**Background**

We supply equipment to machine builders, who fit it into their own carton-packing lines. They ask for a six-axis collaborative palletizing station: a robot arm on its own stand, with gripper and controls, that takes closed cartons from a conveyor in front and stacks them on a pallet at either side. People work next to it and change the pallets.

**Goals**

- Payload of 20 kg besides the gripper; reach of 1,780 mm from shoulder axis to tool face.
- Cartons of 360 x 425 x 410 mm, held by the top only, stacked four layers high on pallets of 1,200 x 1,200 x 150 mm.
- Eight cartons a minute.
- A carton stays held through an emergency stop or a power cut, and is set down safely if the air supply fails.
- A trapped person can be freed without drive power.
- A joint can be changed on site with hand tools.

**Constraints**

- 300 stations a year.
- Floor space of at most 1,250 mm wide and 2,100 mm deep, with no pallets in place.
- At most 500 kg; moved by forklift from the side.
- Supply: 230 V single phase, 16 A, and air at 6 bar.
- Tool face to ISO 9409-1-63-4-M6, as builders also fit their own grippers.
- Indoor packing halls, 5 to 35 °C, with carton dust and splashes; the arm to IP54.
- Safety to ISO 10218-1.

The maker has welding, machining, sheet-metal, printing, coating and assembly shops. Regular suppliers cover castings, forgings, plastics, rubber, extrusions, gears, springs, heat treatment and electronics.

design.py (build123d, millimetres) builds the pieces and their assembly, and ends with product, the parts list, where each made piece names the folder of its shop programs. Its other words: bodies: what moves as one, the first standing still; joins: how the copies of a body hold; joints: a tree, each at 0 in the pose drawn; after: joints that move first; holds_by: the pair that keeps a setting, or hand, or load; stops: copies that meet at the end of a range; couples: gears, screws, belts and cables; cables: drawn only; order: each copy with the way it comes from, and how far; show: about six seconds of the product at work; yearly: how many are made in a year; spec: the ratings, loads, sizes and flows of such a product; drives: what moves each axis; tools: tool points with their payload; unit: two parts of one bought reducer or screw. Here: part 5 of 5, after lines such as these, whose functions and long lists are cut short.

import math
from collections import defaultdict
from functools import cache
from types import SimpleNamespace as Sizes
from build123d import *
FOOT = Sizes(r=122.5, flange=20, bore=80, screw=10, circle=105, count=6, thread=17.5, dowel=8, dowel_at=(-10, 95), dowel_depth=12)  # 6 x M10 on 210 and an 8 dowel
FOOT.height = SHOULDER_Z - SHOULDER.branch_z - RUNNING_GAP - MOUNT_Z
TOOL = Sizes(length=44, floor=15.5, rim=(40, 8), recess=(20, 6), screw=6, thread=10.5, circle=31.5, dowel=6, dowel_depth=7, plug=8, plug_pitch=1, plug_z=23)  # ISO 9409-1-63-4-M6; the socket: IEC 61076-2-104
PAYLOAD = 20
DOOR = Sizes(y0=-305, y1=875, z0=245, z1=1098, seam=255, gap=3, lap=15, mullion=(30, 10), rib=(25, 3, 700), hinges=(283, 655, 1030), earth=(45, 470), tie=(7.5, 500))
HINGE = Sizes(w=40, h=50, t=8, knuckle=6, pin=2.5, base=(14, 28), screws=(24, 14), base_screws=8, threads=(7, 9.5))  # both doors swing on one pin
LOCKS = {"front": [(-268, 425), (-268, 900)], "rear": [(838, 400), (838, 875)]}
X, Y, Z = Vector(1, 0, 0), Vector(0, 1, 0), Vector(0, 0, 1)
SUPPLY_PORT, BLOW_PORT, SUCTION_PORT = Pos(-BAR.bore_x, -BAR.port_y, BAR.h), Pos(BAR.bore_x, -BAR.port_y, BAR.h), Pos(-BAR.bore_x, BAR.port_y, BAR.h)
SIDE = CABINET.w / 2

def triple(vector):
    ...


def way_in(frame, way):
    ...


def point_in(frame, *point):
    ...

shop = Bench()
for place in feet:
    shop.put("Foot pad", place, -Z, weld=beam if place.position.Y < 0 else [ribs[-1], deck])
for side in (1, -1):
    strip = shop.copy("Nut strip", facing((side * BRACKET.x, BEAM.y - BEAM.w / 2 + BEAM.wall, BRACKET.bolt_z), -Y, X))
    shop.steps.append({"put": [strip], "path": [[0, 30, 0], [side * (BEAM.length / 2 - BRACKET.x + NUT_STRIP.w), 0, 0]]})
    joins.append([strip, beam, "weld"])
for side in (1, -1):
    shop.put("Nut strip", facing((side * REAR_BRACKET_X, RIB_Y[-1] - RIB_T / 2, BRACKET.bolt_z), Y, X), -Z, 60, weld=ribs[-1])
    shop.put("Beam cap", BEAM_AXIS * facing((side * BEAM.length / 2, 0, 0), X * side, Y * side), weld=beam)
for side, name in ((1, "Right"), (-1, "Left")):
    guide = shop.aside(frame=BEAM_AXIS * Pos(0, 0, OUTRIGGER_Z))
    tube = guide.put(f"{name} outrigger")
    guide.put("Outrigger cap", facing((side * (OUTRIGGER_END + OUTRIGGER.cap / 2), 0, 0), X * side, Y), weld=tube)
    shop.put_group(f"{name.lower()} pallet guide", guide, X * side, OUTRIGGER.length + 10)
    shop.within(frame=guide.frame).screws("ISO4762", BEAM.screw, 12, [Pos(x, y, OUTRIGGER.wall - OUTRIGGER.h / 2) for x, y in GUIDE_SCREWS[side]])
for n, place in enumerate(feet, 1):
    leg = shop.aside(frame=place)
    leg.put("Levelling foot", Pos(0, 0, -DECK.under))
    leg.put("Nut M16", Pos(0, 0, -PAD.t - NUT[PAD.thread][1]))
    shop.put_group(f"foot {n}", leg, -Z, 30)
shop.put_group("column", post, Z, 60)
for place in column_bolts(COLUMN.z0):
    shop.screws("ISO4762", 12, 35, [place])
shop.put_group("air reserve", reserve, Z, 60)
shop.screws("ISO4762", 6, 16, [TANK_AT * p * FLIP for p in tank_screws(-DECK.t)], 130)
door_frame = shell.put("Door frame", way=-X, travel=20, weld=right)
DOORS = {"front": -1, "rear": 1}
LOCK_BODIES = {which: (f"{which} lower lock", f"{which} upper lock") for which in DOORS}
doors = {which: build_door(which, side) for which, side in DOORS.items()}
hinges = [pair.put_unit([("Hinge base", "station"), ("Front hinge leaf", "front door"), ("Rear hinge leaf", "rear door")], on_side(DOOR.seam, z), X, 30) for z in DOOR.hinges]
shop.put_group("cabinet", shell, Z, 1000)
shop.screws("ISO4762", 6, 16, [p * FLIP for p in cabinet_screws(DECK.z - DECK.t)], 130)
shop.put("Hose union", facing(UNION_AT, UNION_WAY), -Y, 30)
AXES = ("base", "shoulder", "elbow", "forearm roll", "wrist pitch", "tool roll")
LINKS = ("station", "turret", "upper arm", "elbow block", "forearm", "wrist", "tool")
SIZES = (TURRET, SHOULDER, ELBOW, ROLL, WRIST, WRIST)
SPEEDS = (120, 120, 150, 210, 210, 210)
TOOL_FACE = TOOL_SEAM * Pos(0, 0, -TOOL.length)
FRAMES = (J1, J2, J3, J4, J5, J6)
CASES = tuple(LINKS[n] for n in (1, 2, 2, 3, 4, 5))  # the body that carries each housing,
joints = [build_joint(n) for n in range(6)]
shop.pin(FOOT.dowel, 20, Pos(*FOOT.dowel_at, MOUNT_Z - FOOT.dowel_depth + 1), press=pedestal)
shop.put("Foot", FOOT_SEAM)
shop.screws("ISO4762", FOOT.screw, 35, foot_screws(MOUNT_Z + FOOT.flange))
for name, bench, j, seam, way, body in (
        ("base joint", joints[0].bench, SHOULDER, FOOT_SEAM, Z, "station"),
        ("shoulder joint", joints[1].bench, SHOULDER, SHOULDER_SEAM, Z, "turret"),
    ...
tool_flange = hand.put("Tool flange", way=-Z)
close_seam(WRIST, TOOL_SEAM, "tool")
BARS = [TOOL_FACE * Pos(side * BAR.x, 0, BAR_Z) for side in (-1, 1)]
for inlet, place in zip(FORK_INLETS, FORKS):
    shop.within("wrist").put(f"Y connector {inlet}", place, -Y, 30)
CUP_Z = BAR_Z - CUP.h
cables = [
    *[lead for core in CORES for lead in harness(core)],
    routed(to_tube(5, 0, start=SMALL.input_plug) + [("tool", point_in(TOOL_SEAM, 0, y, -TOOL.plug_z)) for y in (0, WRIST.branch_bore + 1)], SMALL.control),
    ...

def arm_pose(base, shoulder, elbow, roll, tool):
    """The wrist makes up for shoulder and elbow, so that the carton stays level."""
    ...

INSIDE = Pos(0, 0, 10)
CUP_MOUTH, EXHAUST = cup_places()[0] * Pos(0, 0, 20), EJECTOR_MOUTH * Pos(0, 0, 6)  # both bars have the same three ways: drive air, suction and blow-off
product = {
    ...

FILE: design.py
    "joints": [
        # The ranges are the bare arm's, whose loose single cores twist over the cable tube and the link or service loop beyond it. On the station the controller's safe limits keep it clear of the cabinet
        # and of itself, and within the slack of conduit and tubes: the shoulder 100 degrees up and 60 down, the others 180, 70, 45, 90 and 100 each way,
        # which reaches four layers on both pallets and turns a carton a quarter
        *[{"name": AXES[n], "type": "hinge", "on": LINKS[n], "moves": LINKS[n + 1], "at": triple(frame.position), "axis": triple(way_in(frame, Z)), "range": [-360, 360]} for n, frame in enumerate(FRAMES)],
        *[{"name": f"{AXES[n]} rotor", "type": "hinge", "on": CASES[n], "moves": f"{AXES[n]} rotor", "at": triple(point_in(frame, 0, 0, SIZES[n].stack_z)), "axis": triple(way_in(frame, Z))} for n, frame in enumerate(FRAMES)],
        *[{"name": f"{which} door", "type": "hinge", "on": "station", "moves": f"{which} door", "at": [SIDE + HINGE.t, DOOR.seam, DOOR.hinges[1]], "axis": [0, 0, -side], "range": [0, 180],
           "after": dict.fromkeys(LOCK_BODIES[which], 90)} for which, side in DOORS.items()],
        *[{"name": name, "type": "hinge", "on": f"{which} door", "moves": name, "at": [SIDE, *at], "axis": [1, 0, 0], "holds_by": lock}
          for which in DOORS for name, at, lock in zip(LOCK_BODIES[which], LOCKS[which], doors[which].locks)],
    ],
    "stops": [{"joint": f"{which} door", "at": at, "between": between} for which, side in DOORS.items() for at, between in ((0, [doors[which].leaf, door_frame]), (180, hinges[0][1:][::-side]))],
    # J1 and J2 turn their housings round a standing output, the others their outputs in a standing housing
    "couples": [{"follows": f"{AXES[n]} rotor", "drive": AXES[n], "ratio": j.ratio if n < 2 else -j.ratio, "between": joints[n].gear, "unit": True} for n, j in enumerate(SIZES)],
    # Rated: the motor's torque through a gear of 77 to 78 per cent, up to the speed at which the motor reaches its watts (shoulder: 98 degrees a second); above that the torque falls.
    # At top speed no motor's back voltage, 0.82 x torque constant x speed between two leads, is over 45 V, and the wrist's input just reaches the 5,600 rpm of size 25.
    # Stretched, with the carton held out level, shoulder, elbow and wrist pitch ask 940, 395 and 128 N m; the shoulder's brake holds 1.5 times that, the others twice.
    "drives": [{"joint": AXES[n], "by": joints[n].motor, "rated": j.rated, "peak": j.peak, "speed": SPEEDS[n], "brake": True} for n, j in enumerate(SIZES)],
    "tools": [{"on": tool_flange, "at": triple(point_in(TOOL_FACE, 0, 0, CUP_Z)), "payload_kg": PAYLOAD}],
    "cables": cables,
    "order": shop.steps,
    "show": [{"move": arm_pose(*pose), "seconds": seconds} for pose, seconds in (
        ((0, -25, 0, 0, 0), 0.8), ((80, -25, -20, 0, -80), 1.6), ((80, 4, -4, 0, -80), 0.8), ((40, -35, -5, 25, 0), 1.1), ((-90, -30, 15, 0, 90), 2.1), ((-90, -8, -10, 0, 90), 0.7))],
    "spec": {"grams": 400000, "volts": 230, "watts": 3300, "mates": [["Foot-1", f"PCD {2 * FOOT.circle}"], [tool_flange, f"PCD {2 * TOOL.circle:g}"]],
             "flows": [{"of": "air", "bar": bar, "in": triple((BARS[0] * start).position), "out": triple((BARS[0] * end).position), "bore": bore}
                       for start, end, bar, bore in ((SUPPLY_PORT * INSIDE, EXHAUST, 6, 1.8), (CUP_MOUTH, EXHAUST, 0.6, 2), (BLOW_PORT * INSIDE, CUP_MOUTH, 1, 2))]},
}
